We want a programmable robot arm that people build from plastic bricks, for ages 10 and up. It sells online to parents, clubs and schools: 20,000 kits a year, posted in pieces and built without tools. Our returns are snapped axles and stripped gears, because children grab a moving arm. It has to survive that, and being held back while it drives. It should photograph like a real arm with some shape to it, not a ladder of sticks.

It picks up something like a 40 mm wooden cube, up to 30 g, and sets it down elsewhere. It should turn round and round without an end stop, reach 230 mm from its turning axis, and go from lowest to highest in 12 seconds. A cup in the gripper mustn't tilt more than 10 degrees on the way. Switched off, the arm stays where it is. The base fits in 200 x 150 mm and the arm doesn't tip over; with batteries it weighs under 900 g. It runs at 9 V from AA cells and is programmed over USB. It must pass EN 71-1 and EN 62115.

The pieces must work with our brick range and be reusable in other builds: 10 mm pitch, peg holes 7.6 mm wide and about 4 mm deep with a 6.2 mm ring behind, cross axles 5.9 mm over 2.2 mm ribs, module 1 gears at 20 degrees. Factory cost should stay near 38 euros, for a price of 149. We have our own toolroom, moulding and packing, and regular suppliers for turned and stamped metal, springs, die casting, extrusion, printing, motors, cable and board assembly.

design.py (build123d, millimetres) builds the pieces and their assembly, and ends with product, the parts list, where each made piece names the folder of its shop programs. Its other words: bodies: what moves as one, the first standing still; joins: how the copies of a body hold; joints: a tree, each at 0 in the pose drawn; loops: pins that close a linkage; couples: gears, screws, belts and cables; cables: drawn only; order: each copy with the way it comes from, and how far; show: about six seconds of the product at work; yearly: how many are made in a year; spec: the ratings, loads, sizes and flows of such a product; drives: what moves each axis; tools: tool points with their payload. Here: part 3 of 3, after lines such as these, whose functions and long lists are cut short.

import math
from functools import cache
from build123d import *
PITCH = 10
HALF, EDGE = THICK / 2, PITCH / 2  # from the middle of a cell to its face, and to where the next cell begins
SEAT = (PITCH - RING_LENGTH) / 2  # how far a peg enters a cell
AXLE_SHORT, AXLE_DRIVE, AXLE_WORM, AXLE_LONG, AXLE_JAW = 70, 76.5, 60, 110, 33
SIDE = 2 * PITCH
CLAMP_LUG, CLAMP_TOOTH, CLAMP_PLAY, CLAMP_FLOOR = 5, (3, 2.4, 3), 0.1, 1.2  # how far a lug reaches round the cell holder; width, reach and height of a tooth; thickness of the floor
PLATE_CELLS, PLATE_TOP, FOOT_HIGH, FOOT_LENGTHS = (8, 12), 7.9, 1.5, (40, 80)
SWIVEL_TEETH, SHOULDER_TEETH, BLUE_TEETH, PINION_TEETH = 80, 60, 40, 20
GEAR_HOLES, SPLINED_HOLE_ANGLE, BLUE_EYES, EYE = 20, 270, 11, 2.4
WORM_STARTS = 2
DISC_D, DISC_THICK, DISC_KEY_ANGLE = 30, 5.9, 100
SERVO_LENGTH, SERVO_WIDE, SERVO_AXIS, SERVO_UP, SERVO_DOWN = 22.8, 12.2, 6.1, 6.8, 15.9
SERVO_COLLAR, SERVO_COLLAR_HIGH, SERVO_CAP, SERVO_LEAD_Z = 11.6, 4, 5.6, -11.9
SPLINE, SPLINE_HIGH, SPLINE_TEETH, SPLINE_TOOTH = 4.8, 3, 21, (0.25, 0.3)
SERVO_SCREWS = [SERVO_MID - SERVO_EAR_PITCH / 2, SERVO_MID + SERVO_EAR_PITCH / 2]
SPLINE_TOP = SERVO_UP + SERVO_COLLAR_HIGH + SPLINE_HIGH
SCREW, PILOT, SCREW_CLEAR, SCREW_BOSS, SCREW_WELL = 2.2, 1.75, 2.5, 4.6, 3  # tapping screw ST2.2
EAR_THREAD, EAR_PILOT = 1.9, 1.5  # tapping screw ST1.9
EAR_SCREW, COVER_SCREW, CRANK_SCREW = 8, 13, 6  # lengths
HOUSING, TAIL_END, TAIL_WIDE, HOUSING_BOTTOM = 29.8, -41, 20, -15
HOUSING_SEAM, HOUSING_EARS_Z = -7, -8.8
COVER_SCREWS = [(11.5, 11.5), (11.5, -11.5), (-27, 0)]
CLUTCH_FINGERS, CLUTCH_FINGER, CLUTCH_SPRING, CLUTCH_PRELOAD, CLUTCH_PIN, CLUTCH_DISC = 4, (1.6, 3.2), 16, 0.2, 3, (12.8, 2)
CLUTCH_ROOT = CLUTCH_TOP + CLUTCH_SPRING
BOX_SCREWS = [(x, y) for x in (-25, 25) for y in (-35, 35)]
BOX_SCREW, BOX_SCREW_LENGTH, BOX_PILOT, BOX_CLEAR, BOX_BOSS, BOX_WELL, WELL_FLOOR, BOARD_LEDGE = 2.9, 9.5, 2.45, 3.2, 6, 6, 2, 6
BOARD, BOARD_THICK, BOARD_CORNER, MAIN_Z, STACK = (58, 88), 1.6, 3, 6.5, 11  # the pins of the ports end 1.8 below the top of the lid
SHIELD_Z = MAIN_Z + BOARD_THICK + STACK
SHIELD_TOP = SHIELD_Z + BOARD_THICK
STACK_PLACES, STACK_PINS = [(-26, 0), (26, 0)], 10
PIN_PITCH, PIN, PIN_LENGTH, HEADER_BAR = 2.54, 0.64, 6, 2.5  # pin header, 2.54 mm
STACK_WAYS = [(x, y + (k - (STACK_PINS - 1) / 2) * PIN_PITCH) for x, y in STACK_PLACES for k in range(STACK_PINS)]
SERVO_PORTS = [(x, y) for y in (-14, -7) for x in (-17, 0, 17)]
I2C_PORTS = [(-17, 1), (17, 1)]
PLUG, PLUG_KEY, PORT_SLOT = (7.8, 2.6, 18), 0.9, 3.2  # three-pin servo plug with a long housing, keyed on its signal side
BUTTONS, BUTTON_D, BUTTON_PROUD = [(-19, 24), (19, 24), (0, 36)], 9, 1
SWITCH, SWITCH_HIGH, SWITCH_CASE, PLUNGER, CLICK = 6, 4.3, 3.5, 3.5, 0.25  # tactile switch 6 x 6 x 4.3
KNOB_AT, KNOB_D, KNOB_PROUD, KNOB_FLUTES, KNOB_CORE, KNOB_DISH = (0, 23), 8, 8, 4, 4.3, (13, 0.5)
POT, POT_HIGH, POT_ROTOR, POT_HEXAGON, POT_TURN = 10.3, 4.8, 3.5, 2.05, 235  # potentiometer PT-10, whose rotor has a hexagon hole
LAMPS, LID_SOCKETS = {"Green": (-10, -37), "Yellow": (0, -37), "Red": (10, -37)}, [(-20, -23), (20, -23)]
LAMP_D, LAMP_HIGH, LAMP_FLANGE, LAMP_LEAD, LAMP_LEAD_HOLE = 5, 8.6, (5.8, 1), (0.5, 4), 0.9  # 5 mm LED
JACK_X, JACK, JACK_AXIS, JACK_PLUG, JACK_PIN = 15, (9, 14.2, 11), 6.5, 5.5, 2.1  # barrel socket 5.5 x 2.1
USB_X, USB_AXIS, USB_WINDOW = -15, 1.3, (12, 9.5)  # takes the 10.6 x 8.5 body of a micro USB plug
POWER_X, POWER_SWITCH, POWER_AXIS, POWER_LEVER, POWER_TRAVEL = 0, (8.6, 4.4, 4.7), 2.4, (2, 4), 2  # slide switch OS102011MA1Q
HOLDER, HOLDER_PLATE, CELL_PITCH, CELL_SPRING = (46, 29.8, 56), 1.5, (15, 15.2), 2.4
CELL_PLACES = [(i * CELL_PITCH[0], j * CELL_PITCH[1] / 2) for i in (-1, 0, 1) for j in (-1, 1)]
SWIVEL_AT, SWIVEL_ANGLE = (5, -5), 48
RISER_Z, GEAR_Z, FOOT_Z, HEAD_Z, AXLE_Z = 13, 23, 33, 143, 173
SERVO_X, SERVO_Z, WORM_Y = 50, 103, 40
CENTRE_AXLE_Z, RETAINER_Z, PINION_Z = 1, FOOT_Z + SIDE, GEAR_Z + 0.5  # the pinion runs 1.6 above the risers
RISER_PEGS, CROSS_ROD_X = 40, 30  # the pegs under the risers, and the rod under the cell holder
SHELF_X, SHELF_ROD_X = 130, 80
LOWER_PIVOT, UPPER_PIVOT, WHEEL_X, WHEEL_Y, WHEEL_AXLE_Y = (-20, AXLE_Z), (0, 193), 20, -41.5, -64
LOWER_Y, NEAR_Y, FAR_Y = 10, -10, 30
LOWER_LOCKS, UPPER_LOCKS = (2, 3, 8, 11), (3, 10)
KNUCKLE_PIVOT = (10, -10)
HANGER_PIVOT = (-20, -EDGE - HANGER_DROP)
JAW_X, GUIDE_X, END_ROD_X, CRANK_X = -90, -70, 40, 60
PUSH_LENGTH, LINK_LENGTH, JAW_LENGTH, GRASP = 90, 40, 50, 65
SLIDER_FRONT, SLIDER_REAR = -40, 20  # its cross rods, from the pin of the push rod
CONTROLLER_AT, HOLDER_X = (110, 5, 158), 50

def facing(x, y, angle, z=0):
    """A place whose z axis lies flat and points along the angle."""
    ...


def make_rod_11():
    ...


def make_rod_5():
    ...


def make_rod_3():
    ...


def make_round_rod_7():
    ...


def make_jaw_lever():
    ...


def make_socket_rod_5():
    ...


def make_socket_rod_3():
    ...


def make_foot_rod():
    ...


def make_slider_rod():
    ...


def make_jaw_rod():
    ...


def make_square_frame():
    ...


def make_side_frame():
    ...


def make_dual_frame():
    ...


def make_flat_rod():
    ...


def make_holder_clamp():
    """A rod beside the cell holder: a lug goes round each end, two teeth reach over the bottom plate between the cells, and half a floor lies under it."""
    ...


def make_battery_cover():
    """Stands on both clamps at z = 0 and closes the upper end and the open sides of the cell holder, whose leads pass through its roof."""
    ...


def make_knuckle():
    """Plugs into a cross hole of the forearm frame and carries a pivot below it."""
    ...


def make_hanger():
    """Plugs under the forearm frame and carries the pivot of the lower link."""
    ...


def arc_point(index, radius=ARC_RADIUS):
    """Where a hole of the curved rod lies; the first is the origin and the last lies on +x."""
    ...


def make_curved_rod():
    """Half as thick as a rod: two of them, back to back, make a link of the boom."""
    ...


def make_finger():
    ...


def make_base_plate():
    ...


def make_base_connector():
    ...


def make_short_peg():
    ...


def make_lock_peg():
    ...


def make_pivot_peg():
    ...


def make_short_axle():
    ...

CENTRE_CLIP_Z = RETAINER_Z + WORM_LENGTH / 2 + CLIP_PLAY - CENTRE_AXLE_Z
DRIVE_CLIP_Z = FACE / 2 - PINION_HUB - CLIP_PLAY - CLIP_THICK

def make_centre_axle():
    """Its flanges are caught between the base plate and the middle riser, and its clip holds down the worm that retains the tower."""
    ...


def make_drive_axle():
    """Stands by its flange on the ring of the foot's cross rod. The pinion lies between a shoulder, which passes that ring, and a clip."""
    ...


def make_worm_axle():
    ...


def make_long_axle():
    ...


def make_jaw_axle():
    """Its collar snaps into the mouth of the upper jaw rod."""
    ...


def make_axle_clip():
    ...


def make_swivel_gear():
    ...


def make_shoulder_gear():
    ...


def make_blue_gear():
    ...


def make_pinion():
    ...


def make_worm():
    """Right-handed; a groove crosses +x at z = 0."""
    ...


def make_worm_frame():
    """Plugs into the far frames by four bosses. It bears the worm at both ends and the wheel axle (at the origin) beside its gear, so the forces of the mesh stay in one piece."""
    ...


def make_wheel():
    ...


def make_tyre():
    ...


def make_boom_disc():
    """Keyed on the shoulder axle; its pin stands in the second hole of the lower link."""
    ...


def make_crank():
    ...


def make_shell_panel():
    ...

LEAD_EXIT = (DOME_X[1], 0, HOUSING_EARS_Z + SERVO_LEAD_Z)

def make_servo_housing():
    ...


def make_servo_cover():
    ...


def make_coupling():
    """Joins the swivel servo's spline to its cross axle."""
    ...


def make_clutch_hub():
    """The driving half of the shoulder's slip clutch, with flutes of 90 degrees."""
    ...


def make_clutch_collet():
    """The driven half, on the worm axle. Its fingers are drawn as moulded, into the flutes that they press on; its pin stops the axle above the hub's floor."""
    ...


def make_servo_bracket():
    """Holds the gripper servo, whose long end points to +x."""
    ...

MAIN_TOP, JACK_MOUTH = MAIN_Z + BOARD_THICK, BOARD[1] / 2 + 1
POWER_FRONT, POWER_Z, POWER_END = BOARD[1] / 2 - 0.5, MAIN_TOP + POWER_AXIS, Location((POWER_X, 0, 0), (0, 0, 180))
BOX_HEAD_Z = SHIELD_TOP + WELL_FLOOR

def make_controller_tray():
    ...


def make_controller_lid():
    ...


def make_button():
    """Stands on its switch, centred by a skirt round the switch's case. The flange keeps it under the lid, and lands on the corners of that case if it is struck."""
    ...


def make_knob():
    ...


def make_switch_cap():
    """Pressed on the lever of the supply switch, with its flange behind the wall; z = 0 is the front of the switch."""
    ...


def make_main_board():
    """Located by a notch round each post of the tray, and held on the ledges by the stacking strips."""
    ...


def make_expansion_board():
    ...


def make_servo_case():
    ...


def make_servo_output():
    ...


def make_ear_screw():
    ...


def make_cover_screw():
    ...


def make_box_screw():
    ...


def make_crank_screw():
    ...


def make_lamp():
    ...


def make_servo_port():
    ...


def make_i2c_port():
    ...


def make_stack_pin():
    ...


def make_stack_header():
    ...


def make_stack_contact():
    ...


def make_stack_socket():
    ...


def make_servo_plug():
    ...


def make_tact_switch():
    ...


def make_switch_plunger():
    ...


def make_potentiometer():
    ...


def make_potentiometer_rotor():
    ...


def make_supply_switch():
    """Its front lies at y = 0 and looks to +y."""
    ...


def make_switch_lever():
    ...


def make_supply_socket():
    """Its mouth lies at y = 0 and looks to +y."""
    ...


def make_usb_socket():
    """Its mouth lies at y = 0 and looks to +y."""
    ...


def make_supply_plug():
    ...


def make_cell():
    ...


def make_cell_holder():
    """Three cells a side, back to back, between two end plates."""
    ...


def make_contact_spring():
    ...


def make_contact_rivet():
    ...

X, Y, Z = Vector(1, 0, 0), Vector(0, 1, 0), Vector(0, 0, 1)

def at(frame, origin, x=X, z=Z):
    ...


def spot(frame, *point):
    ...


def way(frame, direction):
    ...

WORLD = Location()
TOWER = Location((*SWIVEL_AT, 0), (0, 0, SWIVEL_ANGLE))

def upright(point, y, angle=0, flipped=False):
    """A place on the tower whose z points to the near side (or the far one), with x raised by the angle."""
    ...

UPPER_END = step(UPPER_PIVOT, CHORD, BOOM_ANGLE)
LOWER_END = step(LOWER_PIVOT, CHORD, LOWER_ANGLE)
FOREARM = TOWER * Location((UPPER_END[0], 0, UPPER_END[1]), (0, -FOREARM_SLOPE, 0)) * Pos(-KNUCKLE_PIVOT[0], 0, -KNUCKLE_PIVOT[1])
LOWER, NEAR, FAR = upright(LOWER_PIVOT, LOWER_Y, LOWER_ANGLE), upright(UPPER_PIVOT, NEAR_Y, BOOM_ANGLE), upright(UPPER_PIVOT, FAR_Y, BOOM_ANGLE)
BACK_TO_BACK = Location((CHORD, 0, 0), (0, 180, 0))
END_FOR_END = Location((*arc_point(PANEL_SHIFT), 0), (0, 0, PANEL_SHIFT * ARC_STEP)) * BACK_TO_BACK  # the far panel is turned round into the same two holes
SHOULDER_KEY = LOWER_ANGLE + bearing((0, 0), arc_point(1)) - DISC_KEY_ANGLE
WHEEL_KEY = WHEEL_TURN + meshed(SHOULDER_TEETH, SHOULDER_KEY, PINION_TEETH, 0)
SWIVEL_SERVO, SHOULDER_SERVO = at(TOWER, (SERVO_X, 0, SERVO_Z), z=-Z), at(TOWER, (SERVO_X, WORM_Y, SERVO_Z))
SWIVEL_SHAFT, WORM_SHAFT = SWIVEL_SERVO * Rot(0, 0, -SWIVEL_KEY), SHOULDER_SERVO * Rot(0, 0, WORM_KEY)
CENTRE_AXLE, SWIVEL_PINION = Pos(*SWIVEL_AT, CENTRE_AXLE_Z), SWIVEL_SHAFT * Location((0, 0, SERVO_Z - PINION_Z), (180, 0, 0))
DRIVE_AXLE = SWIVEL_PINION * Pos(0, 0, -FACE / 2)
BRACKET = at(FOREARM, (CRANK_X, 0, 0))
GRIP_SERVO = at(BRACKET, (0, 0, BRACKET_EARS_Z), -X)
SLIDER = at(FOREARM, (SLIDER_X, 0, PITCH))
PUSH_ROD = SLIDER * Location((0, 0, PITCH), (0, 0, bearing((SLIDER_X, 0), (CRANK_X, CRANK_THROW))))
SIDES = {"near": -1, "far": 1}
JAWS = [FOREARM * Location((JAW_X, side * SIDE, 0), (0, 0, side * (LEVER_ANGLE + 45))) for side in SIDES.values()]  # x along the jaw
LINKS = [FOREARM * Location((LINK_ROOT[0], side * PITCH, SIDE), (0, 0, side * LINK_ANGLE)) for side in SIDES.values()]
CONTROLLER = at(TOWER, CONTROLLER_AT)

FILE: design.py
POWER_SLIDE = CONTROLLER * facing(POWER_X + POWER_TRAVEL / 2, POWER_FRONT, 90, POWER_Z)  # switched on
CELL_HOLDER = at(TOWER, (HOLDER_X, 0, HEAD_Z + PITCH - HALF + CLAMP_FLOOR))
PLUGGED = [SERVO_PORTS[0], SERVO_PORTS[1], SERVO_PORTS[5]]  # gripper, shoulder, swivel
CELL_UP = [(k + k // 2) % 2 == 0 for k in range(len(CELL_PLACES))]  # neighbours lie head to tail

# Short pegs: frame, place, direction from the first brick to the second, and the two bricks. Their beads face the latch windows.
SHORT_PEGS = [
    *[(WORLD, (SWIVEL_AT[0] + x, SWIVEL_AT[1] + y, RISER_Z - EDGE), Z, f"Base plate-{1 + (x > 0)}", f"Rod 11-{k}") for k, y in enumerate((-SIDE, 0, SIDE), 1) for x in (-RISER_PEGS, RISER_PEGS)],
    *[(WORLD, (SWIVEL_AT[0] + x, SWIVEL_AT[1] + y, GEAR_Z - EDGE), Z, f"Rod 11-{k}", "Swivel gear-1") for k, y in ((1, -SIDE), (3, SIDE)) for x in (-GEAR_HOLES, GEAR_HOLES)],
    *[peg for k, y in ((1, -SIDE), (2, SIDE)) for peg in (
        (TOWER, (EDGE, y, FOOT_Z), X, "Square frame-1", f"Socket rod 3-{k}"),
        (TOWER, (SERVO_X, y, FOOT_Z + EDGE), Z, f"Foot rod-{k}", "Rod 5-1"),
        (TOWER, (-SIDE, y, FOOT_Z + EDGE), Z, "Square frame-1", f"Side frame-{k}"),
        (TOWER, (SIDE, y, FOOT_Z + EDGE), Z, f"Socket rod 3-{k}", f"Side frame-{k}"),
        (TOWER, (SERVO_X - PITCH, y, HEAD_Z - EDGE), -Z, "Dual frame-1", f"Socket rod 5-{k}"),
        *[(TOWER, (x, y, HEAD_Z + EDGE), Z, "Dual frame-1", f"Square frame-{k + 1}") for x in (-SIDE, SIDE)],
        (TOWER, (SIDE, y, UPPER_PIVOT[1] + EDGE), Z, f"Square frame-{k + 1}", "Flat rod-1"),
        (TOWER, (CROSS_ROD_X, math.copysign(SIDE - EDGE, y), HEAD_Z), -Y if y > 0 else Y, "Dual frame-1", "Socket rod 3-3"),
        *[(TOWER, (x, y, HEAD_Z + EDGE), Z, "Dual frame-1", f"Holder clamp-{k}") for x in (HOLDER_X - PITCH, HOLDER_X + PITCH)],
        (TOWER, (SHELF_X - SIDE - EDGE, y, HEAD_Z), X, "Dual frame-1", "Square frame-4"),
        (TOWER, (SHELF_ROD_X, y, HEAD_Z + EDGE), Z, "Dual frame-1", f"Round rod 7-{k}"),
        *[(TOWER, (x, y, HEAD_Z + EDGE), Z, "Square frame-4", f"Round rod 7-{k}") for x in (SHELF_X - PITCH, SHELF_X + PITCH)],
        *[(TOWER, (CONTROLLER_AT[0] + x, y, CONTROLLER_AT[2]), Z, f"Round rod 7-{k}", "Controller tray-1") for x in (-SIDE, SIDE)],
        *[(FOREARM, (x, y, EDGE), Z, "Dual frame-2", f"Round rod 7-{k + 2}") for x in (GUIDE_X, GUIDE_X + 6 * PITCH)],
        (FOREARM, (END_ROD_X - EDGE, y, 0), X, "Dual frame-2", "Rod 5-2"),
        (SLIDER, (SLIDER_REAR - EDGE, y / 2, 0), X, f"Slider rod-{k}", "Rod 3-2"))],
    (TOWER, (SERVO_X + PITCH, SIDE, HEAD_Z - EDGE), -Z, "Dual frame-1", "Socket rod 5-3"),
    (SLIDER, (SLIDER_FRONT + EDGE, 0, 0), X, "Rod 3-1", "Socket rod 5-4"),
    (SLIDER, (SLIDER_REAR - EDGE, 0, 0), X, "Socket rod 5-4", "Rod 3-2"),
]

# Lock pegs: link, hole, and the two curved rods
LOCK_PEGS = [(link, hole, f"Curved rod-{k}", f"Curved rod-{k + 1}") for link, holes, k in ((LOWER, LOWER_LOCKS, 1), (NEAR, UPPER_LOCKS, 3), (FAR, UPPER_LOCKS, 5)) for hole in holes]

# Pivot pegs: the cell that holds the head, with z pointing out of it; that brick; and the brick that turns on the shank
PIVOT_PEGS = [
    (upright(UPPER_PIVOT, NEAR_Y - PITCH), "Square frame-2", "Curved rod-4"),
    (upright(UPPER_PIVOT, FAR_Y - PITCH), "Square frame-3", "Curved rod-6"),
    (upright(UPPER_END, NEAR_Y - PITCH), "Knuckle-1", "Curved rod-4"),
    (upright(UPPER_END, FAR_Y - PITCH), "Knuckle-2", "Curved rod-6"),
    (upright(LOWER_END, LOWER_Y + PITCH, flipped=True), "Hanger-1", "Curved rod-1"),
    (PUSH_ROD * Pos(PUSH_LENGTH, 0), "Rod 11-4", "Crank-1"),
    (PUSH_ROD, "Rod 11-4", "Socket rod 5-4"),
    *[peg for k, link in enumerate(LINKS, 1) for peg in ((link, f"Rod 5-{k + 2}", f"Slider rod-{k}"), (link * Pos(LINK_LENGTH, 0), f"Rod 5-{k + 2}", f"Jaw lever-{k}"))],
]

if __name__ == "__main__":
    rod_11, rod_5, rod_3, round_rod, lever = make_rod_11(), make_rod_5(), make_rod_3(), make_round_rod_7(), make_jaw_lever()
    socket_rod_5, socket_rod_3, foot_rod, slider_rod, jaw_rod = make_socket_rod_5(), make_socket_rod_3(), make_foot_rod(), make_slider_rod(), make_jaw_rod()
    square_frame, side_frame, dual_frame, curved_rod, knuckle, finger = make_square_frame(), make_side_frame(), make_dual_frame(), make_curved_rod(), make_knuckle(), make_finger()
    plate, connector, short_peg, lock_peg, pivot_peg = make_base_plate(), make_base_connector(), make_short_peg(), make_lock_peg(), make_pivot_peg()
    jaw_axle, clip, holder_clamp, lamp = make_jaw_axle(), make_axle_clip(), make_holder_clamp(), make_lamp()
    blue_gear, pinion, worm, panel = make_blue_gear(), make_pinion(), make_worm(), make_shell_panel()
    housing, cover, servo_case, servo_output = make_servo_housing(), make_servo_cover(), make_servo_case(), make_servo_output()
    ear_screw, cover_screw, box_screw, button, switch = make_ear_screw(), make_cover_screw(), make_box_screw(), make_button(), make_tact_switch()
    servo_port, i2c_port, stack_header, stack_socket, plug = make_servo_port(), make_i2c_port(), make_stack_header(), make_stack_socket(), make_servo_plug()
    stack_pin, stack_contact = make_stack_pin(), make_stack_contact()
    cell, spring, rivet, plunger = make_cell(), make_contact_spring(), make_contact_rivet(), make_switch_plunger()
    servos, shafts, over = (SWIVEL_SERVO, SHOULDER_SERVO), (SWIVEL_SHAFT, WORM_SHAFT), Rot(180, 0, 0)
    cell_bays = [CELL_HOLDER * Pos(x, y, HOLDER[2] / 2) * Rot(0 if up else 180, 0, 0) * Pos(0, 0, -HOLDER[2] / 2) for (x, y), up in zip(CELL_PLACES, CELL_UP)]
    assembly = Compound(children=[
        *[Pos(side * PLATE_CELLS[0] * PITCH / 2, 0) * plate for side in (-1, 1)],  # Base plate
        *[Pos(0, side * (PLATE_CELLS[1] - 1) * PITCH / 2) * connector for side in (-1, 1)],  # Base connector
        *[Pos(SWIVEL_AT[0] - 5 * PITCH, SWIVEL_AT[1] + y, RISER_Z) * rod_11 for y in (-SIDE, 0, SIDE)],  # Rod 11
        Pos(*SWIVEL_AT, GEAR_Z) * make_swivel_gear(),  # Swivel gear-1
        CENTRE_AXLE * make_centre_axle(),  # Centre axle-1
        Pos(*SWIVEL_AT, RETAINER_Z) * worm,  # Worm-1
        CENTRE_AXLE * Pos(0, 0, CENTRE_CLIP_Z) * Rot(0, 0, 45) * clip,  # Axle clip-1
        at(TOWER, (-SIDE, 0, FOOT_Z)) * square_frame,  # Square frame-1
        *[at(TOWER, (PITCH, y, FOOT_Z)) * socket_rod_3 for y in (-SIDE, SIDE)],  # Socket rod 3
        *[at(TOWER, (SERVO_X - PITCH, y, FOOT_Z), z=Y) * foot_rod for y in (-SIDE, SIDE)],  # Foot rod
        at(TOWER, (SERVO_X, -SIDE, FOOT_Z + PITCH), Y) * rod_5,  # Rod 5-1
        *[at(TOWER, (0, y, FOOT_Z + PITCH), Z, -Y) * side_frame for y in (-SIDE, SIDE)],  # Side frame
        at(TOWER, (-SIDE, 0, HEAD_Z)) * dual_frame,  # Dual frame-1
        *[at(TOWER, (SERVO_X + x, y, HEAD_Z - PITCH), -Z, -Y) * socket_rod_5 for x, y in ((-PITCH, -SIDE), (-PITCH, SIDE), (PITCH, SIDE))],  # Socket rod 5
        at(TOWER, (CROSS_ROD_X, -PITCH, HEAD_Z), Y) * socket_rod_3,  # Socket rod 3-3
        upright((WHEEL_X, AXLE_Z), SIDE + PITCH) * make_worm_frame(),  # Worm frame-1
        *[at(TOWER, (0, y, AXLE_Z), Z, -Y) * square_frame for y in (-SIDE, SIDE)],  # Square frame
        at(TOWER, (SIDE, -SIDE, UPPER_PIVOT[1] + HALF), Y) * make_flat_rod(),  # Flat rod-1
        at(TOWER, (SHELF_X, 0, HEAD_Z)) * square_frame,  # Square frame-4
        *[at(TOWER, (HOLDER_X + side * SIDE, side * SIDE, HEAD_Z + PITCH), X * -side) * holder_clamp for side in (-1, 1)],  # Holder clamp
        at(TOWER, (HOLDER_X, 0, HEAD_Z + PITCH + HALF)) * make_battery_cover(),  # Battery cover-1
        *[at(TOWER, (SHELF_ROD_X, y, HEAD_Z + PITCH)) * round_rod for y in (-SIDE, SIDE)],  # Round rod 7
        *[place * housing for place in servos],  # Servo housing
        *[place * cover for place in servos],  # Servo cover
        *[place * Pos(0, 0, HOUSING_EARS_Z) * servo_case for place in servos],  # Wheel servo case
        *[place * Pos(0, 0, HOUSING_EARS_Z) * servo_output for place in shafts],  # Wheel servo output
        SWIVEL_SHAFT * make_coupling(),  # Coupling-1
        WORM_SHAFT * make_clutch_hub(),  # Clutch hub-1
        WORM_SHAFT * make_clutch_collet(),  # Clutch collet-1
        *[place * Pos(x, 0, HOUSING_EARS_Z) * over * ear_screw for place in servos for x in SERVO_SCREWS],  # Ear screw

        *[place * Pos(x, y, HOUSING_BOTTOM + SCREW_WELL) * over * cover_screw for place in servos for x, y in COVER_SCREWS],  # Cover screw
        DRIVE_AXLE * make_drive_axle(),  # Drive axle-1
        SWIVEL_PINION * pinion,  # Pinion-1
        DRIVE_AXLE * Pos(0, 0, DRIVE_CLIP_Z) * Rot(0, 0, 45) * clip,  # Axle clip-2
        WORM_SHAFT * Pos(0, 0, CLUTCH_ROOT + CLUTCH_DISC[1]) * make_worm_axle(),  # Worm axle-1
        WORM_SHAFT * Pos(0, 0, AXLE_Z - SERVO_Z) * worm,  # Worm-2
        upright((WHEEL_X, AXLE_Z), WHEEL_AXLE_Y, WHEEL_KEY, True) * make_long_axle(),  # Long axle-1
        upright((WHEEL_X, AXLE_Z), WORM_Y, WHEEL_KEY, True) * blue_gear,  # Blue gear-1
        upright((WHEEL_X, AXLE_Z), -SIDE - PITCH, WHEEL_KEY, True) * pinion,  # Pinion-2
        upright((WHEEL_X, AXLE_Z), WHEEL_Y, WHEEL_KEY) * make_wheel(),  # Wheel-1
        upright((WHEEL_X, AXLE_Z), WHEEL_Y, WHEEL_KEY) * make_tyre(),  # Tyre-1
        upright(LOWER_PIVOT, AXLE_SHORT / 2, SHOULDER_KEY) * make_short_axle(),  # Short axle-1
        upright(LOWER_PIVOT, -SIDE - PITCH, SHOULDER_KEY) * make_shoulder_gear(),  # Shoulder gear-1
        upright(LOWER_PIVOT, SIDE + PITCH, SHOULDER_KEY, True) * blue_gear,  # Blue gear-2
        upright(LOWER_PIVOT, LOWER_Y - HALF - DISC_THICK, SHOULDER_KEY, True) * make_boom_disc(),  # Boom disc-1
        *[link * half * curved_rod for link in (LOWER, NEAR, FAR) for half in (WORLD, BACK_TO_BACK)],  # Curved rod
        *[side * Pos(0, 0, HALF) * panel for side in (NEAR, FAR * END_FOR_END)],  # Shell panel
        at(FOREARM, (JAW_X, 0, 0)) * dual_frame,  # Dual frame-2
        *[at(FOREARM, (KNUCKLE_PIVOT[0] + PITCH, y, KNUCKLE_PIVOT[1]), z=-Y) * knuckle for y in (-SIDE, SIDE)],  # Knuckle
        at(FOREARM, (HANGER_PIVOT[0], SIDE, -EDGE), z=-Y) * make_hanger(),  # Hanger-1
        *[at(FOREARM, (GUIDE_X, y, PITCH)) * round_rod for y in (-SIDE, SIDE)],  # Round rod 7
        at(FOREARM, (END_ROD_X, -SIDE, 0), Y, -X) * rod_5,  # Rod 5-2
        BRACKET * make_servo_bracket(),  # Servo bracket-1
        GRIP_SERVO * servo_case,  # Grip servo case-1
        GRIP_SERVO * servo_output,  # Grip servo output-1
        *[GRIP_SERVO * Pos(x, 0) * over * ear_screw for x in SERVO_SCREWS],  # Ear screw
        BRACKET * Pos(0, 0, PITCH) * make_crank(),  # Crank-1
        BRACKET * Pos(0, 0, PITCH + HALF - SEAT) * make_crank_screw(),  # Crank screw-1
        PUSH_ROD * Pos(-PITCH, 0) * rod_11,  # Rod 11-4
        *[at(SLIDER, (x, -PITCH, 0), Y, X) * rod_3 for x in (SLIDER_FRONT, SLIDER_REAR)],  # Rod 3
        *[at(SLIDER, (SLIDER_FRONT + PITCH, y, 0)) * slider_rod for y in (-PITCH, PITCH)],  # Slider rod
        at(SLIDER, (SLIDER_FRONT + PITCH, 0, 0)) * socket_rod_5,  # Socket rod 5-4
        *[link * rod_5 for link in LINKS],  # Rod 5
        *[at(jaw, (JAW_LENGTH - PITCH, 0, z), -X, Z * side) * jaw_rod for jaw, side in zip(JAWS, (1, -1)) for z in (PITCH, -PITCH)],  # Jaw rod
        *[at(jaw, (JAW_LENGTH, 0, -PITCH), Z, X) * rod_3 for jaw in JAWS],  # Rod 3
        *[at(jaw, (JAW_LENGTH + EDGE, 0, z), z=Z * side) * finger for jaw, side in zip(JAWS, SIDES.values()) for z in (PITCH, -PITCH)],  # Finger
        *[at(jaw, (PITCH, -side * PITCH, PITCH), z=Z * side) * lever for jaw, side in zip(JAWS, SIDES.values())],  # Jaw lever
        *[at(jaw, (0, 0, PITCH + HALF), z=-Z) * jaw_axle for jaw in JAWS],  # Jaw axle
        *[at(frame, place, (Y if direction.Z else Z).cross(direction), direction) * short_peg for frame, place, direction, _, _ in SHORT_PEGS],  # Short peg
        *[link * Pos(*arc_point(hole)) * lock_peg for link, hole, _, _ in LOCK_PEGS],  # Lock peg
        *[place * pivot_peg for place, _, _ in PIVOT_PEGS],  # Pivot peg
        CONTROLLER * make_controller_tray(),  # Controller tray-1
        CONTROLLER * make_controller_lid(),  # Controller lid-1
        CONTROLLER * Pos(0, 0, MAIN_Z) * make_main_board(),  # Main board-1
        CONTROLLER * Pos(0, 0, SHIELD_Z) * make_expansion_board(),  # Expansion board-1
        *[CONTROLLER * Pos(x, y, BOX_HEAD_Z) * box_screw for x, y in BOX_SCREWS],  # Box screw
        *[at(CONTROLLER, (x, y, MAIN_TOP), Y) * stack_socket for x, y in STACK_PLACES],  # Stack socket
        *[at(CONTROLLER, (x, y, MAIN_TOP), Y) * stack_contact for x, y in STACK_WAYS],  # Stack contact
        *[at(CONTROLLER, (x, y, SHIELD_Z), Y, -Z) * stack_header for x, y in STACK_PLACES],  # Stack header
        *[at(CONTROLLER, (x, y, SHIELD_Z), Y, -Z) * stack_pin for x, y in STACK_WAYS],  # Stack pin
        *[CONTROLLER * Pos(x, y, SHIELD_TOP) * servo_port for x, y in SERVO_PORTS],  # Servo port
        *[CONTROLLER * Pos(x, y, SHIELD_TOP) * i2c_port for x, y in I2C_PORTS],  # I2C port
        *[CONTROLLER * Pos(x, y, SHIELD_TOP) * switch for x, y in BUTTONS],  # Tact switch
        *[CONTROLLER * Pos(x, y, SHIELD_TOP) * plunger for x, y in BUTTONS],  # Switch plunger
        *[CONTROLLER * Pos(x, y) * button for x, y in BUTTONS],  # Button
        CONTROLLER * Pos(*KNOB_AT, SHIELD_TOP) * make_potentiometer(),  # Potentiometer-1
        CONTROLLER * Pos(*KNOB_AT, SHIELD_TOP) * make_potentiometer_rotor(),  # Potentiometer rotor-1
        CONTROLLER * Pos(*KNOB_AT) * make_knob(),  # Knob-1
        CONTROLLER * Pos(*LAMPS["Green"], SHIELD_TOP) * lamp,  # Green lamp-1
        CONTROLLER * Pos(*LAMPS["Yellow"], SHIELD_TOP) * lamp,  # Yellow lamp-1
        CONTROLLER * Pos(*LAMPS["Red"], SHIELD_TOP) * lamp,  # Red lamp-1
        CONTROLLER * Pos(POWER_X, POWER_FRONT, MAIN_TOP) * make_supply_switch(),  # Supply switch-1
        POWER_SLIDE * make_switch_lever(),  # Switch lever-1
        POWER_SLIDE * make_switch_cap(),  # Switch cap-1
        CONTROLLER * Pos(JACK_X, JACK_MOUTH, MAIN_TOP) * make_supply_socket(),  # Supply socket-1
        CONTROLLER * Pos(USB_X, JACK_MOUTH, MAIN_TOP) * make_usb_socket(),  # USB socket-1
        CONTROLLER * facing(JACK_X, JACK_MOUTH, 90, MAIN_TOP + JACK_AXIS) * make_supply_plug(),  # Supply plug-1
        *[CONTROLLER * Pos(x, y, SHIELD_TOP + HEADER_BAR) * plug for x, y in PLUGGED],  # Servo plug
        CELL_HOLDER * make_cell_holder(),  # Cell holder-1
        *[bay * spring for bay in cell_bays],  # Contact spring
        *[bay * Pos(0, 0, HOLDER[2]) * over * rivet for bay in cell_bays],  # Contact rivet
        *[bay * Pos(0, 0, HOLDER_PLATE + CELL_SPRING) * cell for bay in cell_bays],  # Cell
    ])


# The product

WHITE, GREY, DARK_GREY, BLACK = "#f4f0ea plastic", "#7b8492 plastic", "#3a404b plastic", "#17181b plastic"
ORANGE, YELLOW, BLUE, RED, SMOKE = "#e94e1b plastic", "#f5c827 plastic", "#0f5aa8 plastic", "#c0141f plastic", "#39414e translucent plastic"
ACETAL = "acetal (POM)"
MOULDED = {
    **{name: ("ABS", WHITE) for name in ("Rod 11", "Rod 5", "Rod 3", "Round rod 7", "Jaw lever", "Socket rod 5", "Socket rod 3", "Foot rod", "Slider rod", "Jaw rod", "Flat rod",
                                         "Square frame", "Side frame", "Dual frame", "Curved rod", "Knuckle", "Hanger", "Boom disc", "Holder clamp", "Worm frame")},
    "Base plate": ("ABS", DARK_GREY), "Battery cover": ("ABS", DARK_GREY), "Base connector": (ACETAL, DARK_GREY), "Finger": ("ABS", "#555c68 plastic"),
    "Short peg": (ACETAL, BLUE), "Lock peg": (ACETAL, BLUE), "Pivot peg": (ACETAL, RED), **{name: (ACETAL, WHITE) for name in ("Axle clip", "Coupling", "Clutch hub", "Clutch collet")},
    **{name: ("PA6-GF30", BLACK) for name in ("Short axle", "Centre axle", "Drive axle", "Worm axle", "Long axle")}, "Jaw axle": (ACETAL, BLACK), "Pinion": (ACETAL, BLACK),
    "Swivel gear": ("PA6", ORANGE), "Shoulder gear": ("PA6", YELLOW), "Blue gear": ("PA6", BLUE), "Worm": (ACETAL, WHITE),
    "Wheel": ("ABS", "#2b313b plastic"), "Tyre": ("TPE", "black rubber"), "Crank": ("ABS", ORANGE),
    "Shell panel": ("PC", "#7f889b clear"),
    "Servo housing": ("ABS", GREY), "Servo cover": ("ABS", GREY), "Servo bracket": ("ABS", GREY),
    "Controller tray": ("PC", SMOKE), "Controller lid": ("PC", SMOKE), "Button": ("ABS", ORANGE), "Knob": ("ABS", ORANGE), "Switch cap": ("ABS", ORANGE),
}
WHEEL_SERVO, GRIP_SERVO_NAME = "hobby servo micro 9 g, turns on and on, 0.15 N m", "hobby servo micro 13 g, metal gears, 0.18 N m"
HOLDER_NAME = "battery holder 6 x AA, back to back, 46 x 30 x 56, leads, 9 V, with a resettable 2 A fuse in one link"
SWITCH_NAME, POT_NAME = "tact switch PTS645, 6 mm square, 4.3 high, 1.6 N", "potentiometer PT-10-V10, rotor with a 2.05 hexagon hole, 10k linear"
POWER_NAME = "slide switch OS102011MA1Q, SPDT, 8.6 x 4.4, 2 mm travel, lever 4, right angle"
SOCKET_NAME, HEADER_NAME = "stacking socket strip, 10 ways at 2.54 mm, 8.5 mm high, 3 A", "stacking pin strip, 10 ways at 2.54 mm, 3 A"


def bought(name, material, finish, grams, **more):
    return {"bought": name, "material": material, "finish": finish, "grams": grams, **more}


PIECES = {
    **{name: {"folder": name.lower().replace(" ", "_"), "material": material, "finish": finish} for name, (material, finish) in MOULDED.items()},
    "Main board": {"folder": "main_board", "material": "FR4", "finish": "#0d4a55 plastic"},
    "Expansion board": {"folder": "expansion_board", "material": "FR4", "finish": BLACK},
    "Wheel servo case": bought(WHEEL_SERVO, "pa6, glass-filled", "#1c3f94 plastic", 8.3),
    "Wheel servo output": bought(WHEEL_SERVO, "brass", "brass", 0.7),
    "Grip servo case": bought(GRIP_SERVO_NAME, "pa6, glass-filled", "#1c3f94 plastic", 12.7),
    "Grip servo output": bought(GRIP_SERVO_NAME, "brass", "brass", 0.7, threads=[{"male": False, "d": 2, "pitch": 0.4, "from": [0, 0, SPLINE_TOP], "to": [0, 0, SPLINE_TOP - SPLINE_HIGH - 1]}]),
    "Ear screw": {"bought": f"TAPPING {EAR_THREAD}x{EAR_SCREW}"},
    "Cover screw": {"bought": f"TAPPING {SCREW}x{COVER_SCREW}"},
    "Box screw": {"bought": f"TAPPING {BOX_SCREW}x{BOX_SCREW_LENGTH}"},
    "Crank screw": {"bought": f"ISO7045 M2x{CRANK_SCREW}"},
    **{f"{colour} lamp": {"bought": f"LED {LAMP_D}", "finish": f"{colour.lower()} translucent plastic"} for colour in LAMPS},
    "Supply switch": bought(POWER_NAME, "PA6", "nickel", 0.45),
    "Switch lever": bought(POWER_NAME, "PA6", BLACK, 0.05),
    "Stack socket": bought(SOCKET_NAME, "PBT", BLACK, 0.6),
    "Stack contact": bought(SOCKET_NAME, "phosphor bronze", "gold", 0.03),
    "Stack header": bought(HEADER_NAME, "PBT", BLACK, 0.2),
    "Stack pin": bought(HEADER_NAME, "brass", "gold", 0.04),
    "Servo port": bought("servo pin strip, 3 ways at 2.54 mm, 3 A", "PBT", BLACK, 0.2),
    "I2C port": bought("sensor pin strip, 4 ways at 2.54 mm, 3 A", "PBT", BLACK, 0.25),
    "Servo plug": bought("servo plug 3 pins, 2.54 mm pitch, keyed, long housing, 3 A", "PA6", BLACK, 0.5),
    "Tact switch": bought(SWITCH_NAME, "PA6", BLACK, 0.25),
    "Switch plunger": bought(SWITCH_NAME, "PA6", GREY, 0.03),
    "Potentiometer": bought(POT_NAME, "PA6", BLACK, 0.7),
    "Potentiometer rotor": bought(POT_NAME, "PA6", WHITE, 0.1),
    "Supply socket": bought("barrel socket PJ-102AH for a 5.5 x 2.1 plug, 24 V 5 A", "PBT", BLACK, 1.5),
    "USB socket": bought("micro USB socket, type B, surface-mounted, 7.5 x 5 x 2.6", "phosphor bronze", "nickel", 0.4),
    "Supply plug": bought("DC barrel plug 5.5 x 2.1, moulded on its lead, 2.5 A", "PVC", BLACK, 3),
    "Cell holder": bought(HOLDER_NAME, "PP", BLACK, 11),
    "Contact spring": bought(HOLDER_NAME, "spring steel", "nickel", 0.25),
    "Contact rivet": bought(HOLDER_NAME, "brass", "nickel", 0.05),
    "Cell": {"bought": "CELL AA", "finish": "#b9703c paint", "grams": 23},
}
PIECES["Pivot peg"]["flexible"] = True  # its two split legs, 1 mm thick, spring through the rings
PIECES["Clutch collet"]["flexible"] = True  # its fingers, 1.6 mm thick, spring out of the flutes


def copies(name, *numbers):
    return [f"{name}-{k}" for k in numbers]


def every(name, count):
    return copies(name, *range(1, count + 1))


def jaw_copies(k):
    return [*copies("Jaw rod", 2 * k - 1, 2 * k), f"Rod 3-{k + 2}", *copies("Finger", 2 * k - 1, 2 * k), f"Jaw lever-{k}", f"Jaw axle-{k}"]


CONTACT_COPIES, PIN_COPIES = every("Stack contact", len(STACK_WAYS)), every("Stack pin", len(STACK_WAYS))
LAMP_COPIES = [f"{colour} lamp-1" for colour in LAMPS]
CONTROLLER_COPIES = ["Controller tray-1", "Controller lid-1", "Main board-1", "Expansion board-1", "Potentiometer-1", "Supply socket-1", "Supply plug-1", "Supply switch-1", "USB socket-1",
                     *LAMP_COPIES, *every("Box screw", 4), *every("Stack socket", 2), *CONTACT_COPIES, *every("Stack header", 2), *PIN_COPIES, *every("Servo port", 6), *every("I2C port", 2),
                     *every("Tact switch", 3), *every("Servo plug", 3)]
HOLDER_COPIES = ["Cell holder-1", *every("Contact spring", 6), *every("Contact rivet", 6)]
BODIES = {
    "base": [*every("Base plate", 2), *every("Base connector", 2), *every("Rod 11", 3), "Swivel gear-1", "Centre axle-1", "Worm-1", "Axle clip-1"],
    "tower": [*every("Square frame", 4), *every("Socket rod 3", 3), *every("Foot rod", 2), "Rod 5-1", *every("Holder clamp", 2), "Battery cover-1", "Worm frame-1", *every("Side frame", 2), "Dual frame-1", *every("Socket rod 5", 3), "Flat rod-1",
              *every("Round rod 7", 2), *every("Servo housing", 2), *every("Servo cover", 2), *every("Wheel servo case", 2), *every("Ear screw", 4), *every("Cover screw", 6),
              *CONTROLLER_COPIES, *HOLDER_COPIES, *every("Cell", 6)],
    "swivel shaft": ["Wheel servo output-1", "Coupling-1", "Drive axle-1", "Pinion-1", "Axle clip-2"],
    "worm shaft": ["Wheel servo output-2", "Clutch hub-1", "Clutch collet-1", "Worm axle-1", "Worm-2"],  # one body until the clutch slips
    "wheel shaft": ["Long axle-1", "Blue gear-1", "Pinion-2", "Wheel-1", "Tyre-1"],
    "lower link": ["Short axle-1", "Shoulder gear-1", "Blue gear-2", "Boom disc-1", *copies("Curved rod", 1, 2)],
    "near link": [*copies("Curved rod", 3, 4), "Shell panel-1"],
    "far link": [*copies("Curved rod", 5, 6), "Shell panel-2"],
    "forearm": ["Dual frame-2", *every("Knuckle", 2), "Hanger-1", *copies("Round rod 7", 3, 4), "Rod 5-2", "Servo bracket-1", "Grip servo case-1", *copies("Ear screw", 5, 6)],
    "crank": ["Grip servo output-1", "Crank-1", "Crank screw-1"],
    "push rod": ["Rod 11-4"],
    "slider": [*every("Rod 3", 2), *every("Slider rod", 2), "Socket rod 5-4"],
    "near jaw link": ["Rod 5-3"], "far jaw link": ["Rod 5-4"],
    "near jaw": jaw_copies(1), "far jaw": jaw_copies(2),
    "knob": ["Potentiometer rotor-1", "Knob-1"], "supply switch": ["Switch lever-1", "Switch cap-1"],
    **{f"button {k}": [f"Switch plunger-{k}", f"Button-{k}"] for k in range(1, len(BUTTONS) + 1)},
}
PEG_JOINS = [
    *[[f"Short peg-{k}", brick_copy, "press"] for k, peg in enumerate(SHORT_PEGS, 1) for brick_copy in peg[3:]],
    *[[f"Lock peg-{k}", rod, how] for k, peg in enumerate(LOCK_PEGS, 1) for rod, how in zip(peg[2:], ("press", "snap"))],
    *[[f"Pivot peg-{k}", peg[1], "press"] for k, peg in enumerate(PIVOT_PEGS, 1)],
]
for members in BODIES.values():
    members += sorted({peg for peg, brick_copy, _ in PEG_JOINS if brick_copy in members})

# Hubs are keyed by the cross of their axle. Those on the level axles are held along it by friction, so that they can be slid to any place; on the upright ones, which carry weight, they lie between stops
PRESSED = {
    "Base connector-1": every("Base plate", 2), "Base connector-2": every("Base plate", 2),
    "Centre axle-1": ["Swivel gear-1", "Worm-1"],
    "Foot rod-1": ["Socket rod 3-1"], "Foot rod-2": ["Socket rod 3-2"],
    "Dual frame-1": every("Side frame", 2), "Worm frame-1": ["Dual frame-1", "Square frame-3"],
    "Battery cover-1": every("Holder clamp", 2),
    "Servo housing-1": every("Socket rod 5", 3), "Servo housing-2": copies("Socket rod 5", 2, 3),
    "Coupling-1": ["Wheel servo output-1", "Drive axle-1"], "Clutch hub-1": ["Wheel servo output-2"],
    "Drive axle-1": ["Pinion-1"], "Worm axle-1": ["Clutch collet-1", "Worm-2"],
    "Long axle-1": ["Blue gear-1", "Pinion-2", "Wheel-1"],
    "Short axle-1": ["Shoulder gear-1", "Blue gear-2", "Boom disc-1"],
    "Boom disc-1": copies("Curved rod", 1, 2), "Shell panel-1": ["Curved rod-3"], "Shell panel-2": ["Curved rod-6"],
    "Dual frame-2": [*every("Knuckle", 2), "Hanger-1"], "Servo bracket-1": ["Rod 5-2"], "Crank-1": ["Grip servo output-1"],
    "Rod 3-1": every("Slider rod", 2), "Rod 3-3": [*copies("Jaw rod", 1, 2), *copies("Finger", 1, 2)], "Rod 3-4": [*copies("Jaw rod", 3, 4), *copies("Finger", 3, 4)],
    "Jaw rod-1": ["Jaw lever-1", "Jaw axle-1"], "Jaw rod-3": ["Jaw lever-2", "Jaw axle-2"],
    "Knob-1": ["Potentiometer rotor-1"], "Switch cap-1": ["Switch lever-1"],
    "Supply plug-1": ["Supply socket-1"], **{stack_pin: [contact] for stack_pin, contact in zip(PIN_COPIES, CONTACT_COPIES)},
    **{f"Servo plug-{k}": [f"Servo port-{SERVO_PORTS.index(port) + 1}"] for k, port in enumerate(PLUGGED, 1)},
}
ON_MAIN = [*CONTACT_COPIES, "Supply socket-1", "Supply switch-1", "USB socket-1"]
ON_SHIELD = [*every("Servo port", 6), *every("I2C port", 2), *every("Tact switch", 3), "Potentiometer-1", *LAMP_COPIES]
JOINS = [
    *PEG_JOINS,
    *[[first, second, "press"] for first, others in PRESSED.items() for second in others],
    *[[part, "Main board-1", "solder"] for part in ON_MAIN],
    *[[part, "Expansion board-1", "solder"] for part in ON_SHIELD + PIN_COPIES],
    ["Tyre-1", "Wheel-1", "overmould"],
    ["Axle clip-1", "Centre axle-1", "snap"], ["Axle clip-2", "Drive axle-1", "snap"],
    ["Clutch collet-1", "Clutch hub-1", "clamp"],
    *[[cell_copy, "Cell holder-1", "snap"] for cell_copy in every("Cell", 6)],
]


def hinge(name, on, moves, place, travel=None):
    """A hinge about the z axis of that place."""
    return {"name": name, "type": "hinge", "on": on, "moves": moves, "at": spot(place, 0, 0, 0), "axis": way(place, Z), **({"range": travel} if travel else {})}


def pin(first, second, place):
    return {"between": [first, second], "at": spot(place, 0, 0, 0), "axis": way(place, Z)}


JOINTS = [
    hinge("swivel", "base", "tower", TOWER * Pos(0, 0, FOOT_Z), [-180, 180]),
    hinge("swivel pinion", "tower", "swivel shaft", at(TOWER, (SERVO_X, 0, FOOT_Z + PITCH))),
    hinge("shoulder", "tower", "lower link", LOWER, [-25, 45]),  # 5 degrees lower, the near link meets the gripper servo
    hinge("wheel axle", "tower", "wheel shaft", upright((WHEEL_X, AXLE_Z), 0)),
    hinge("worm", "tower", "worm shaft", at(TOWER, (SERVO_X, WORM_Y, AXLE_Z))),
    hinge("wrist", "lower link", "forearm", upright(LOWER_END, LOWER_Y)),
    hinge("near link", "tower", "near link", NEAR),
    hinge("far link", "tower", "far link", FAR),
    hinge("grip", "forearm", "crank", BRACKET * Pos(0, 0, PITCH), [-30, 39]),  # the tips meet at 35 degrees; the last 4 take up the play of the pivots, so that thin things are squeezed too
    hinge("push rod", "crank", "push rod", PUSH_ROD * Pos(PUSH_LENGTH, 0)),
    {"name": "slider", "type": "slide", "on": "forearm", "moves": "slider", "at": spot(SLIDER, 0, 0, 0), "axis": way(SLIDER, X)},
    *[hinge(f"{side} jaw link", "slider", f"{side} jaw link", link) for side, link in zip(SIDES, LINKS)],
    *[hinge(f"{side} jaw", "forearm", f"{side} jaw", jaw) for side, jaw in zip(SIDES, JAWS)],
    {**hinge("knob", "tower", "knob", CONTROLLER * Pos(*KNOB_AT, SHIELD_TOP), [-POT_TURN / 2, POT_TURN / 2]), "holds_by": ["Potentiometer rotor-1", "Potentiometer-1"]},
    {"name": "supply switch", "type": "slide", "on": "tower", "moves": "supply switch", "at": spot(POWER_SLIDE, 0, 0, 0), "axis": way(CONTROLLER, -X), "range": [0, POWER_TRAVEL],
     "holds_by": ["Switch lever-1", "Supply switch-1"]},
    *[{"name": f"button {k}", "type": "slide", "on": "tower", "moves": f"button {k}", "at": spot(CONTROLLER, x, y, SHIELD_TOP + SWITCH_HIGH), "axis": way(CONTROLLER, -Z), "range": [0, CLICK]}
      for k, (x, y) in enumerate(BUTTONS, 1)],
]
LOOPS = [
    pin("near link", "forearm", upright(UPPER_END, NEAR_Y)),
    pin("far link", "forearm", upright(UPPER_END, FAR_Y)),
    pin("push rod", "slider", PUSH_ROD),
    *[pin(f"{side} jaw link", f"{side} jaw", link * Pos(LINK_LENGTH, 0)) for side, link in zip(SIDES, LINKS)],
]
SWIVEL_RATIO, SPUR_RATIO, WORM_RATIO = SWIVEL_TEETH / PINION_TEETH, SHOULDER_TEETH / PINION_TEETH, BLUE_TEETH / WORM_STARTS
COUPLES = [
    {"follows": "swivel pinion", "drive": "swivel", "ratio": SWIVEL_RATIO, "between": ["Pinion-1", "Swivel gear-1"]},
    {"follows": "wheel axle", "drive": "shoulder", "ratio": -SPUR_RATIO, "between": ["Pinion-2", "Shoulder gear-1"]},
    {"follows": "worm", "drive": "wheel axle", "ratio": -WORM_RATIO, "between": ["Worm-2", "Blue gear-1"]},
]

# The continuous servos give 0.15 N m at stall and 500 degrees a second without load; a third of the stall torque is rated. A spur mesh passes 85%, the worm with its thrust faces 22%.
# The worm's lead angle of 5.7 degrees is half its friction angle, so it holds the boom with the power off.
# Swivel and shoulder report no angle: they are run by time, and set by eye at the start. If the boom is held or run into an end, its clutch slips: each finger presses 2.9 N as it leaves
# its flute (lifted 0.7, strain 1.2%), and flanks of 45 degrees with a friction of 0.2 make that 4 x 2.9 x 1.5 x 4.1 = 70 N mm. That is 0.79 N m at the shoulder, whose axle bears 0.9.
STALL, GRIP_STALL, SERVO_SPEED, SPUR_SHARE, WORM_SHARE, CLUTCH_SLIP = 0.15, 0.18, 500, 0.85, 0.22, 0.07
SWIVEL_GAIN, SHOULDER_GAIN = SWIVEL_RATIO * SPUR_SHARE, WORM_RATIO * WORM_SHARE * SPUR_RATIO * SPUR_SHARE
DRIVES = [
    {"joint": "swivel", "by": ["Wheel servo case-1", "Wheel servo output-1"], "rated": STALL / 3 * SWIVEL_GAIN, "peak": STALL * SWIVEL_GAIN, "speed": SERVO_SPEED / SWIVEL_RATIO},
    {"joint": "shoulder", "by": ["Wheel servo case-2", "Wheel servo output-2"], "rated": STALL / 3 * SHOULDER_GAIN, "peak": CLUTCH_SLIP * SHOULDER_GAIN, "speed": SERVO_SPEED / WORM_RATIO / SPUR_RATIO},
    {"joint": "grip", "by": ["Grip servo case-1", "Grip servo output-1"], "rated": GRIP_STALL / 3, "peak": GRIP_STALL, "speed": 600},
]

# Supply rails. 9 V, 1.5 A: six AA cells, with a resettable fuse between them in the holder, against a short across its eyelets or wires;
# by the red and black wires and the barrel plug to the main board, through its resettable 2 A fuse and the supply switch, which stops all drives.
# 5 V, 3 A: the main board's step-down converter, which takes 4.5 to 12 V from the socket and passes a low supply straight on; it feeds the ATmega32U4 and, by the stacking headers, the ports of the expansion board.
# Each servo has its driver inside and takes 5 V (at stall 0.7 A, the gripper's 0.8 A), ground and a pulse by one flat three-core lead: gripper on port 1, shoulder on port 2, swivel on port 6.
# The gripper servo's potentiometer is the only encoder, and there is no brake.
WIRE = 1.1


def lead(points, colours=("black", "red", "white")):
    """Wires side by side through the points: body, frame, place, direction, and the way in which the wires lie beside each other."""
    return [{"d": WIRE, "finish": f"{colour} plastic",
             "through": [[body, spot(frame, *(Vector(place) + beside * WIRE * (k - (len(colours) - 1) / 2))), way(frame, Vector(direction).normalized())] for body, frame, place, direction, beside in points]}
            for k, colour in enumerate(colours)]


def from_plug(k):
    return "tower", CONTROLLER, (*PLUGGED[k], SHIELD_TOP + HEADER_BAR + PLUG[2]), Z, X


def into_servo(body, ears):
    return body, ears, (SERVO_AXIS, 0, SERVO_LEAD_Z), -X, Y


CABLES = [
    *lead([from_plug(0), ("tower", TOWER, (63, -5, 224), (-1, 0.1, 0.4), Z),
           ("near link", TOWER, (-4, 4, 243), (-1, 0.2, 0.4), Z), ("near link", TOWER, (-30, 10, 272), (-0.5, 0, 1), Y),  # it lies loose between the links and slides there as the boom moves
           ("forearm", FOREARM, (49, 0, -46), Z, Y), ("forearm", FOREARM, (45, 0, -27), Z, Y), into_servo("forearm", GRIP_SERVO)]),
    *lead([from_plug(1), ("tower", TOWER, (110, 16, 209), Y, X), ("tower", TOWER, (108, 60, 186), (-0.1, 0.4, -1), X), ("tower", TOWER, (84, 50, 105), (-0.2, -0.2, -1), Y),
           ("tower", SHOULDER_SERVO, (LEAD_EXIT[0] + 3, 0, LEAD_EXIT[2]), -X, Y), into_servo("tower", SHOULDER_SERVO * Pos(0, 0, HOUSING_EARS_Z))]),
    *lead([from_plug(2), ("tower", TOWER, (124, 14, 209), (-0.3, 1, 0), X), ("tower", TOWER, (115, 62, 186), (-0.1, 0.4, -1), X), ("tower", TOWER, (92, 40, 132), (0, -1, -0.4), X),
           ("tower", SWIVEL_SERVO, (LEAD_EXIT[0] + 6, 0, LEAD_EXIT[2]), -X, Y), into_servo("tower", SWIVEL_SERVO * Pos(0, 0, HOUSING_EARS_Z))]),
    *lead([("tower", CELL_HOLDER, (0, 0, HOLDER[2]), Z, Y * CELL_PITCH[1] / WIRE), ("tower", TOWER, (47, 20, 224), Y, X), ("tower", TOWER, (57, 60, 200), (0.4, 1, -0.7), X),
           ("tower", TOWER, (95, 96, 176), (1, 0.2, -0.1), Z), ("tower", CONTROLLER, (JACK_X, JACK_MOUTH + 24, MAIN_TOP + JACK_AXIS), -Y, Z)], ("black", "red")),
]


def put(names, frame, direction, travel=30):
    return {"put": [names] if isinstance(names, str) else list(names), "from": way(frame, direction), "travel": travel}


def pegged(brick_copy, frame, direction, travel=30, name=None):
    """Two steps: the short pegs that this brick goes onto, then the brick or its group."""
    bricks = [brick_copy] if isinstance(brick_copy, str) else brick_copy
    pegs = [f"Short peg-{k}" for k, peg in enumerate(SHORT_PEGS, 1) if peg[4] in bricks]
    return [put(pegs, frame, direction, travel), put(name or bricks, frame, direction, travel)]


def group(name, first, *steps):
    return {"group": name, "steps": [{"put": [first] if isinstance(first, str) else first}, *steps]}


def pivot(k, *path):
    place = PIVOT_PEGS[k - 1][0]
    return {"put": [f"Pivot peg-{k}"], "path": [way(place, Z * 19), *path]} if path else put(f"Pivot peg-{k}", place, Z, 60)


def servo_group(k, place, hub):
    return group(f"servo {k}", f"Servo housing-{k}", group(f"drive {k}", [f"Wheel servo case-{k}", f"Wheel servo output-{k}"], put(hub, place, Z)), put(f"@drive {k}", place, -Z, 40),
                 put(copies("Ear screw", 2 * k - 1, 2 * k), place, -Z), put(f"Servo cover-{k}", place, -Z), put(copies("Cover screw", 3 * k - 2, 3 * k - 1, 3 * k), place, -Z))


def link_group(name, k, link, *steps):
    pegs = [f"Lock peg-{n}" for n, peg in enumerate(LOCK_PEGS, 1) if peg[0] is link]
    return group(name, f"Curved rod-{k + 1}", put(f"Curved rod-{k}", link, Z), put(pegs, link, Z), *steps)


def jaw_group(k, jaw, side):
    return group(f"jaw {k}", f"Rod 3-{k + 2}", put(copies("Jaw rod", 2 * k - 1, 2 * k), jaw, -X), put(copies("Finger", 2 * k - 1, 2 * k), jaw, X), put(f"Jaw lever-{k}", jaw, Y * -side))


ORDER = [
    {"put": every("Base connector", 2)}, put("Base plate-1", WORLD, Z), put("Base plate-2", WORLD, Z),
    put("Centre axle-1", WORLD, Z), *pegged(every("Rod 11", 3), WORLD, Z, 70), *pegged("Swivel gear-1", WORLD, Z, 70),
    group("foot", "Square frame-1", *pegged(every("Socket rod 3", 2), TOWER, X), put(every("Foot rod", 2), TOWER, X), *pegged("Rod 5-1", TOWER, Z),
          put("Drive axle-1", TOWER, Z, 40), put("Pinion-1", TOWER, -Z), put("Axle clip-2", TOWER, -Z)),
    put("@foot", TOWER, Z, 70), put("Worm-1", TOWER, Z, 70), put("Axle clip-1", TOWER, Z), *pegged(every("Side frame", 2), TOWER, Z, 70),
    servo_group(1, SWIVEL_SERVO, "Coupling-1"), servo_group(2, SHOULDER_SERVO, "Clutch hub-1"),
    group("servos", "@servo 1", put("Socket rod 5-1", TOWER, -Y), put(copies("Socket rod 5", 2, 3), TOWER, Y), put("@servo 2", TOWER, Y, 40)),
    group("worm drive", "Worm frame-1", put("Worm-2", TOWER, Y), put("Worm axle-1", TOWER, -Z, 70), put("Clutch collet-1", TOWER, -Z)),
    group("head", "Dual frame-1", put("Socket rod 3-3", TOWER, Z), *[put(f"Short peg-{k}", TOWER, -peg[2]) for k, peg in enumerate(SHORT_PEGS, 1) if peg[4] == "Socket rod 3-3"],
          *pegged(copies("Square frame", 2, 3), TOWER, Z, 60), *pegged("Flat rod-1", TOWER, Z), put("@worm drive", TOWER, Y),
          *pegged(every("Socket rod 5", 3), TOWER, -Z, 40, "@servos")),
    put("@head", TOWER, Z, 80),
    link_group("lower link", 1, LOWER, put("Boom disc-1", LOWER, Z)), put("@lower link", TOWER, Z - X, 80),
    put("Short axle-1", TOWER, -Y, 75), put("Shoulder gear-1", TOWER, -Y), put("Blue gear-2", TOWER, Y),
    put("Long axle-1", TOWER, -Y, 90), put("Blue gear-1", TOWER, Y, 40), put("Pinion-2", TOWER, -Y, 45),
    group("wheel", "Wheel-1", {"put": ["Tyre-1"], "in_place": "poured"}),  # the tyre is injected round the wheel in its mould
    put("@wheel", TOWER, -Y, 40),
    group("slider", "Rod 3-1", put("Slider rod-1", SLIDER, X), put("Slider rod-2", SLIDER, X), *pegged("Socket rod 5-4", SLIDER, X, 60), *pegged("Rod 3-2", SLIDER, X)),
    *[jaw_group(k, jaw, side) for k, (jaw, side) in enumerate(zip(JAWS, SIDES.values()), 1)],
    group("grip drive", "Servo bracket-1", put(["Grip servo case-1", "Grip servo output-1"], FOREARM, -Z), put(copies("Ear screw", 5, 6), FOREARM, -Z), put("Crank-1", FOREARM, Z), put("Crank screw-1", FOREARM, Z)),
    group("forearm", "Dual frame-2", {"put": ["Knuckle-2"], "path": [way(FOREARM, Y * -12), way(FOREARM, Z * -30)]}, put("Hanger-1", FOREARM, -Z),
          *pegged(copies("Round rod 7", 3, 4), FOREARM, Z), put("@slider", FOREARM, Z), *pegged("Rod 5-2", FOREARM, X), put("@grip drive", FOREARM, X),
          *[put(f"@jaw {k}", jaw, X, 40) for k, jaw in enumerate(JAWS, 1)], put(every("Jaw axle", 2), FOREARM, Z, 40),
          put(["Rod 11-4", *copies("Rod 5", 3, 4)], FOREARM, Z), put(copies("Pivot peg", *range(6, 12)), FOREARM, Z)),
    link_group("far link", 5, FAR), put("@far link", TOWER, Z, 60), pivot(2, way(TOWER, Z * 60), way(TOWER, X * 60)),
    link_group("near link", 3, NEAR), put("@near link", TOWER, Z, 60), pivot(1),
    put("@forearm", FOREARM, Z, 60), pivot(5), pivot(4), put("Knuckle-1", TOWER, -Y), pivot(3),
    put("Shell panel-1", TOWER, -Y, 40), put("Shell panel-2", TOWER, Y, 40),
    *pegged("Square frame-4", TOWER, X), *pegged(every("Round rod 7", 2), TOWER, Z, 70),
    group("main board", "Main board-1", put([*ON_MAIN, *every("Stack socket", 2), "Switch lever-1"], CONTROLLER, Z), put("Switch cap-1", CONTROLLER, Y)),

    group("expansion board", "Expansion board-1", put([*ON_SHIELD, *every("Switch plunger", 3), "Potentiometer rotor-1"], CONTROLLER, Z), put([*every("Stack header", 2), *PIN_COPIES], CONTROLLER, -Z), put("Knob-1", CONTROLLER, Z)),
    group("controller", "Controller tray-1", put("@main board", CONTROLLER, Z), put("@expansion board", CONTROLLER, Z), put(every("Button", 3), CONTROLLER, Z),
          put("Controller lid-1", CONTROLLER, Z), put(every("Box screw", 4), CONTROLLER, Z)),
    *pegged("Controller tray-1", TOWER, Z, 70, "@controller"),
    group("battery", HOLDER_COPIES, put(copies("Cell", 1, 3, 5), TOWER, -Y), put(copies("Cell", 2, 4, 6), TOWER, Y), put("Holder clamp-1", TOWER, -Y), put("Holder clamp-2", TOWER, Y),
          put("Battery cover-1", TOWER, Z, 70)),
    *pegged(every("Holder clamp", 2), TOWER, Z, 70, "@battery"),
    put("Supply plug-1", TOWER, Y), put(every("Servo plug", 3), TOWER, Z),
]

product = {
    "name": "Programmable brick robot arm",
    "yearly": 20000,
    "pieces": PIECES,
    "bodies": BODIES,
    "joins": JOINS,
    "joints": JOINTS,
    "loops": LOOPS,
    "couples": COUPLES,
    "drives": DRIVES,
    "tools": [{"on": "Dual frame-2", "at": spot(FOREARM, JAW_X - GRASP, 0, 0), "payload_kg": 0.03}],
    "cables": CABLES,
    "order": ORDER,
    "show": [{"move": {"swivel": -35, "shoulder": 18, "grip": -10}, "seconds": 2.4, "steady": True}, {"move": {"grip": 32}, "seconds": 0.4},
             {"move": {"swivel": 70, "shoulder": 0}, "seconds": 2.8, "steady": True}, {"move": {"grip": -20}, "seconds": 0.4}, {"move": {"swivel": 0, "grip": 0}, "seconds": 1.1}],
    "spec": {"grams": 775, "volts": 9},
}
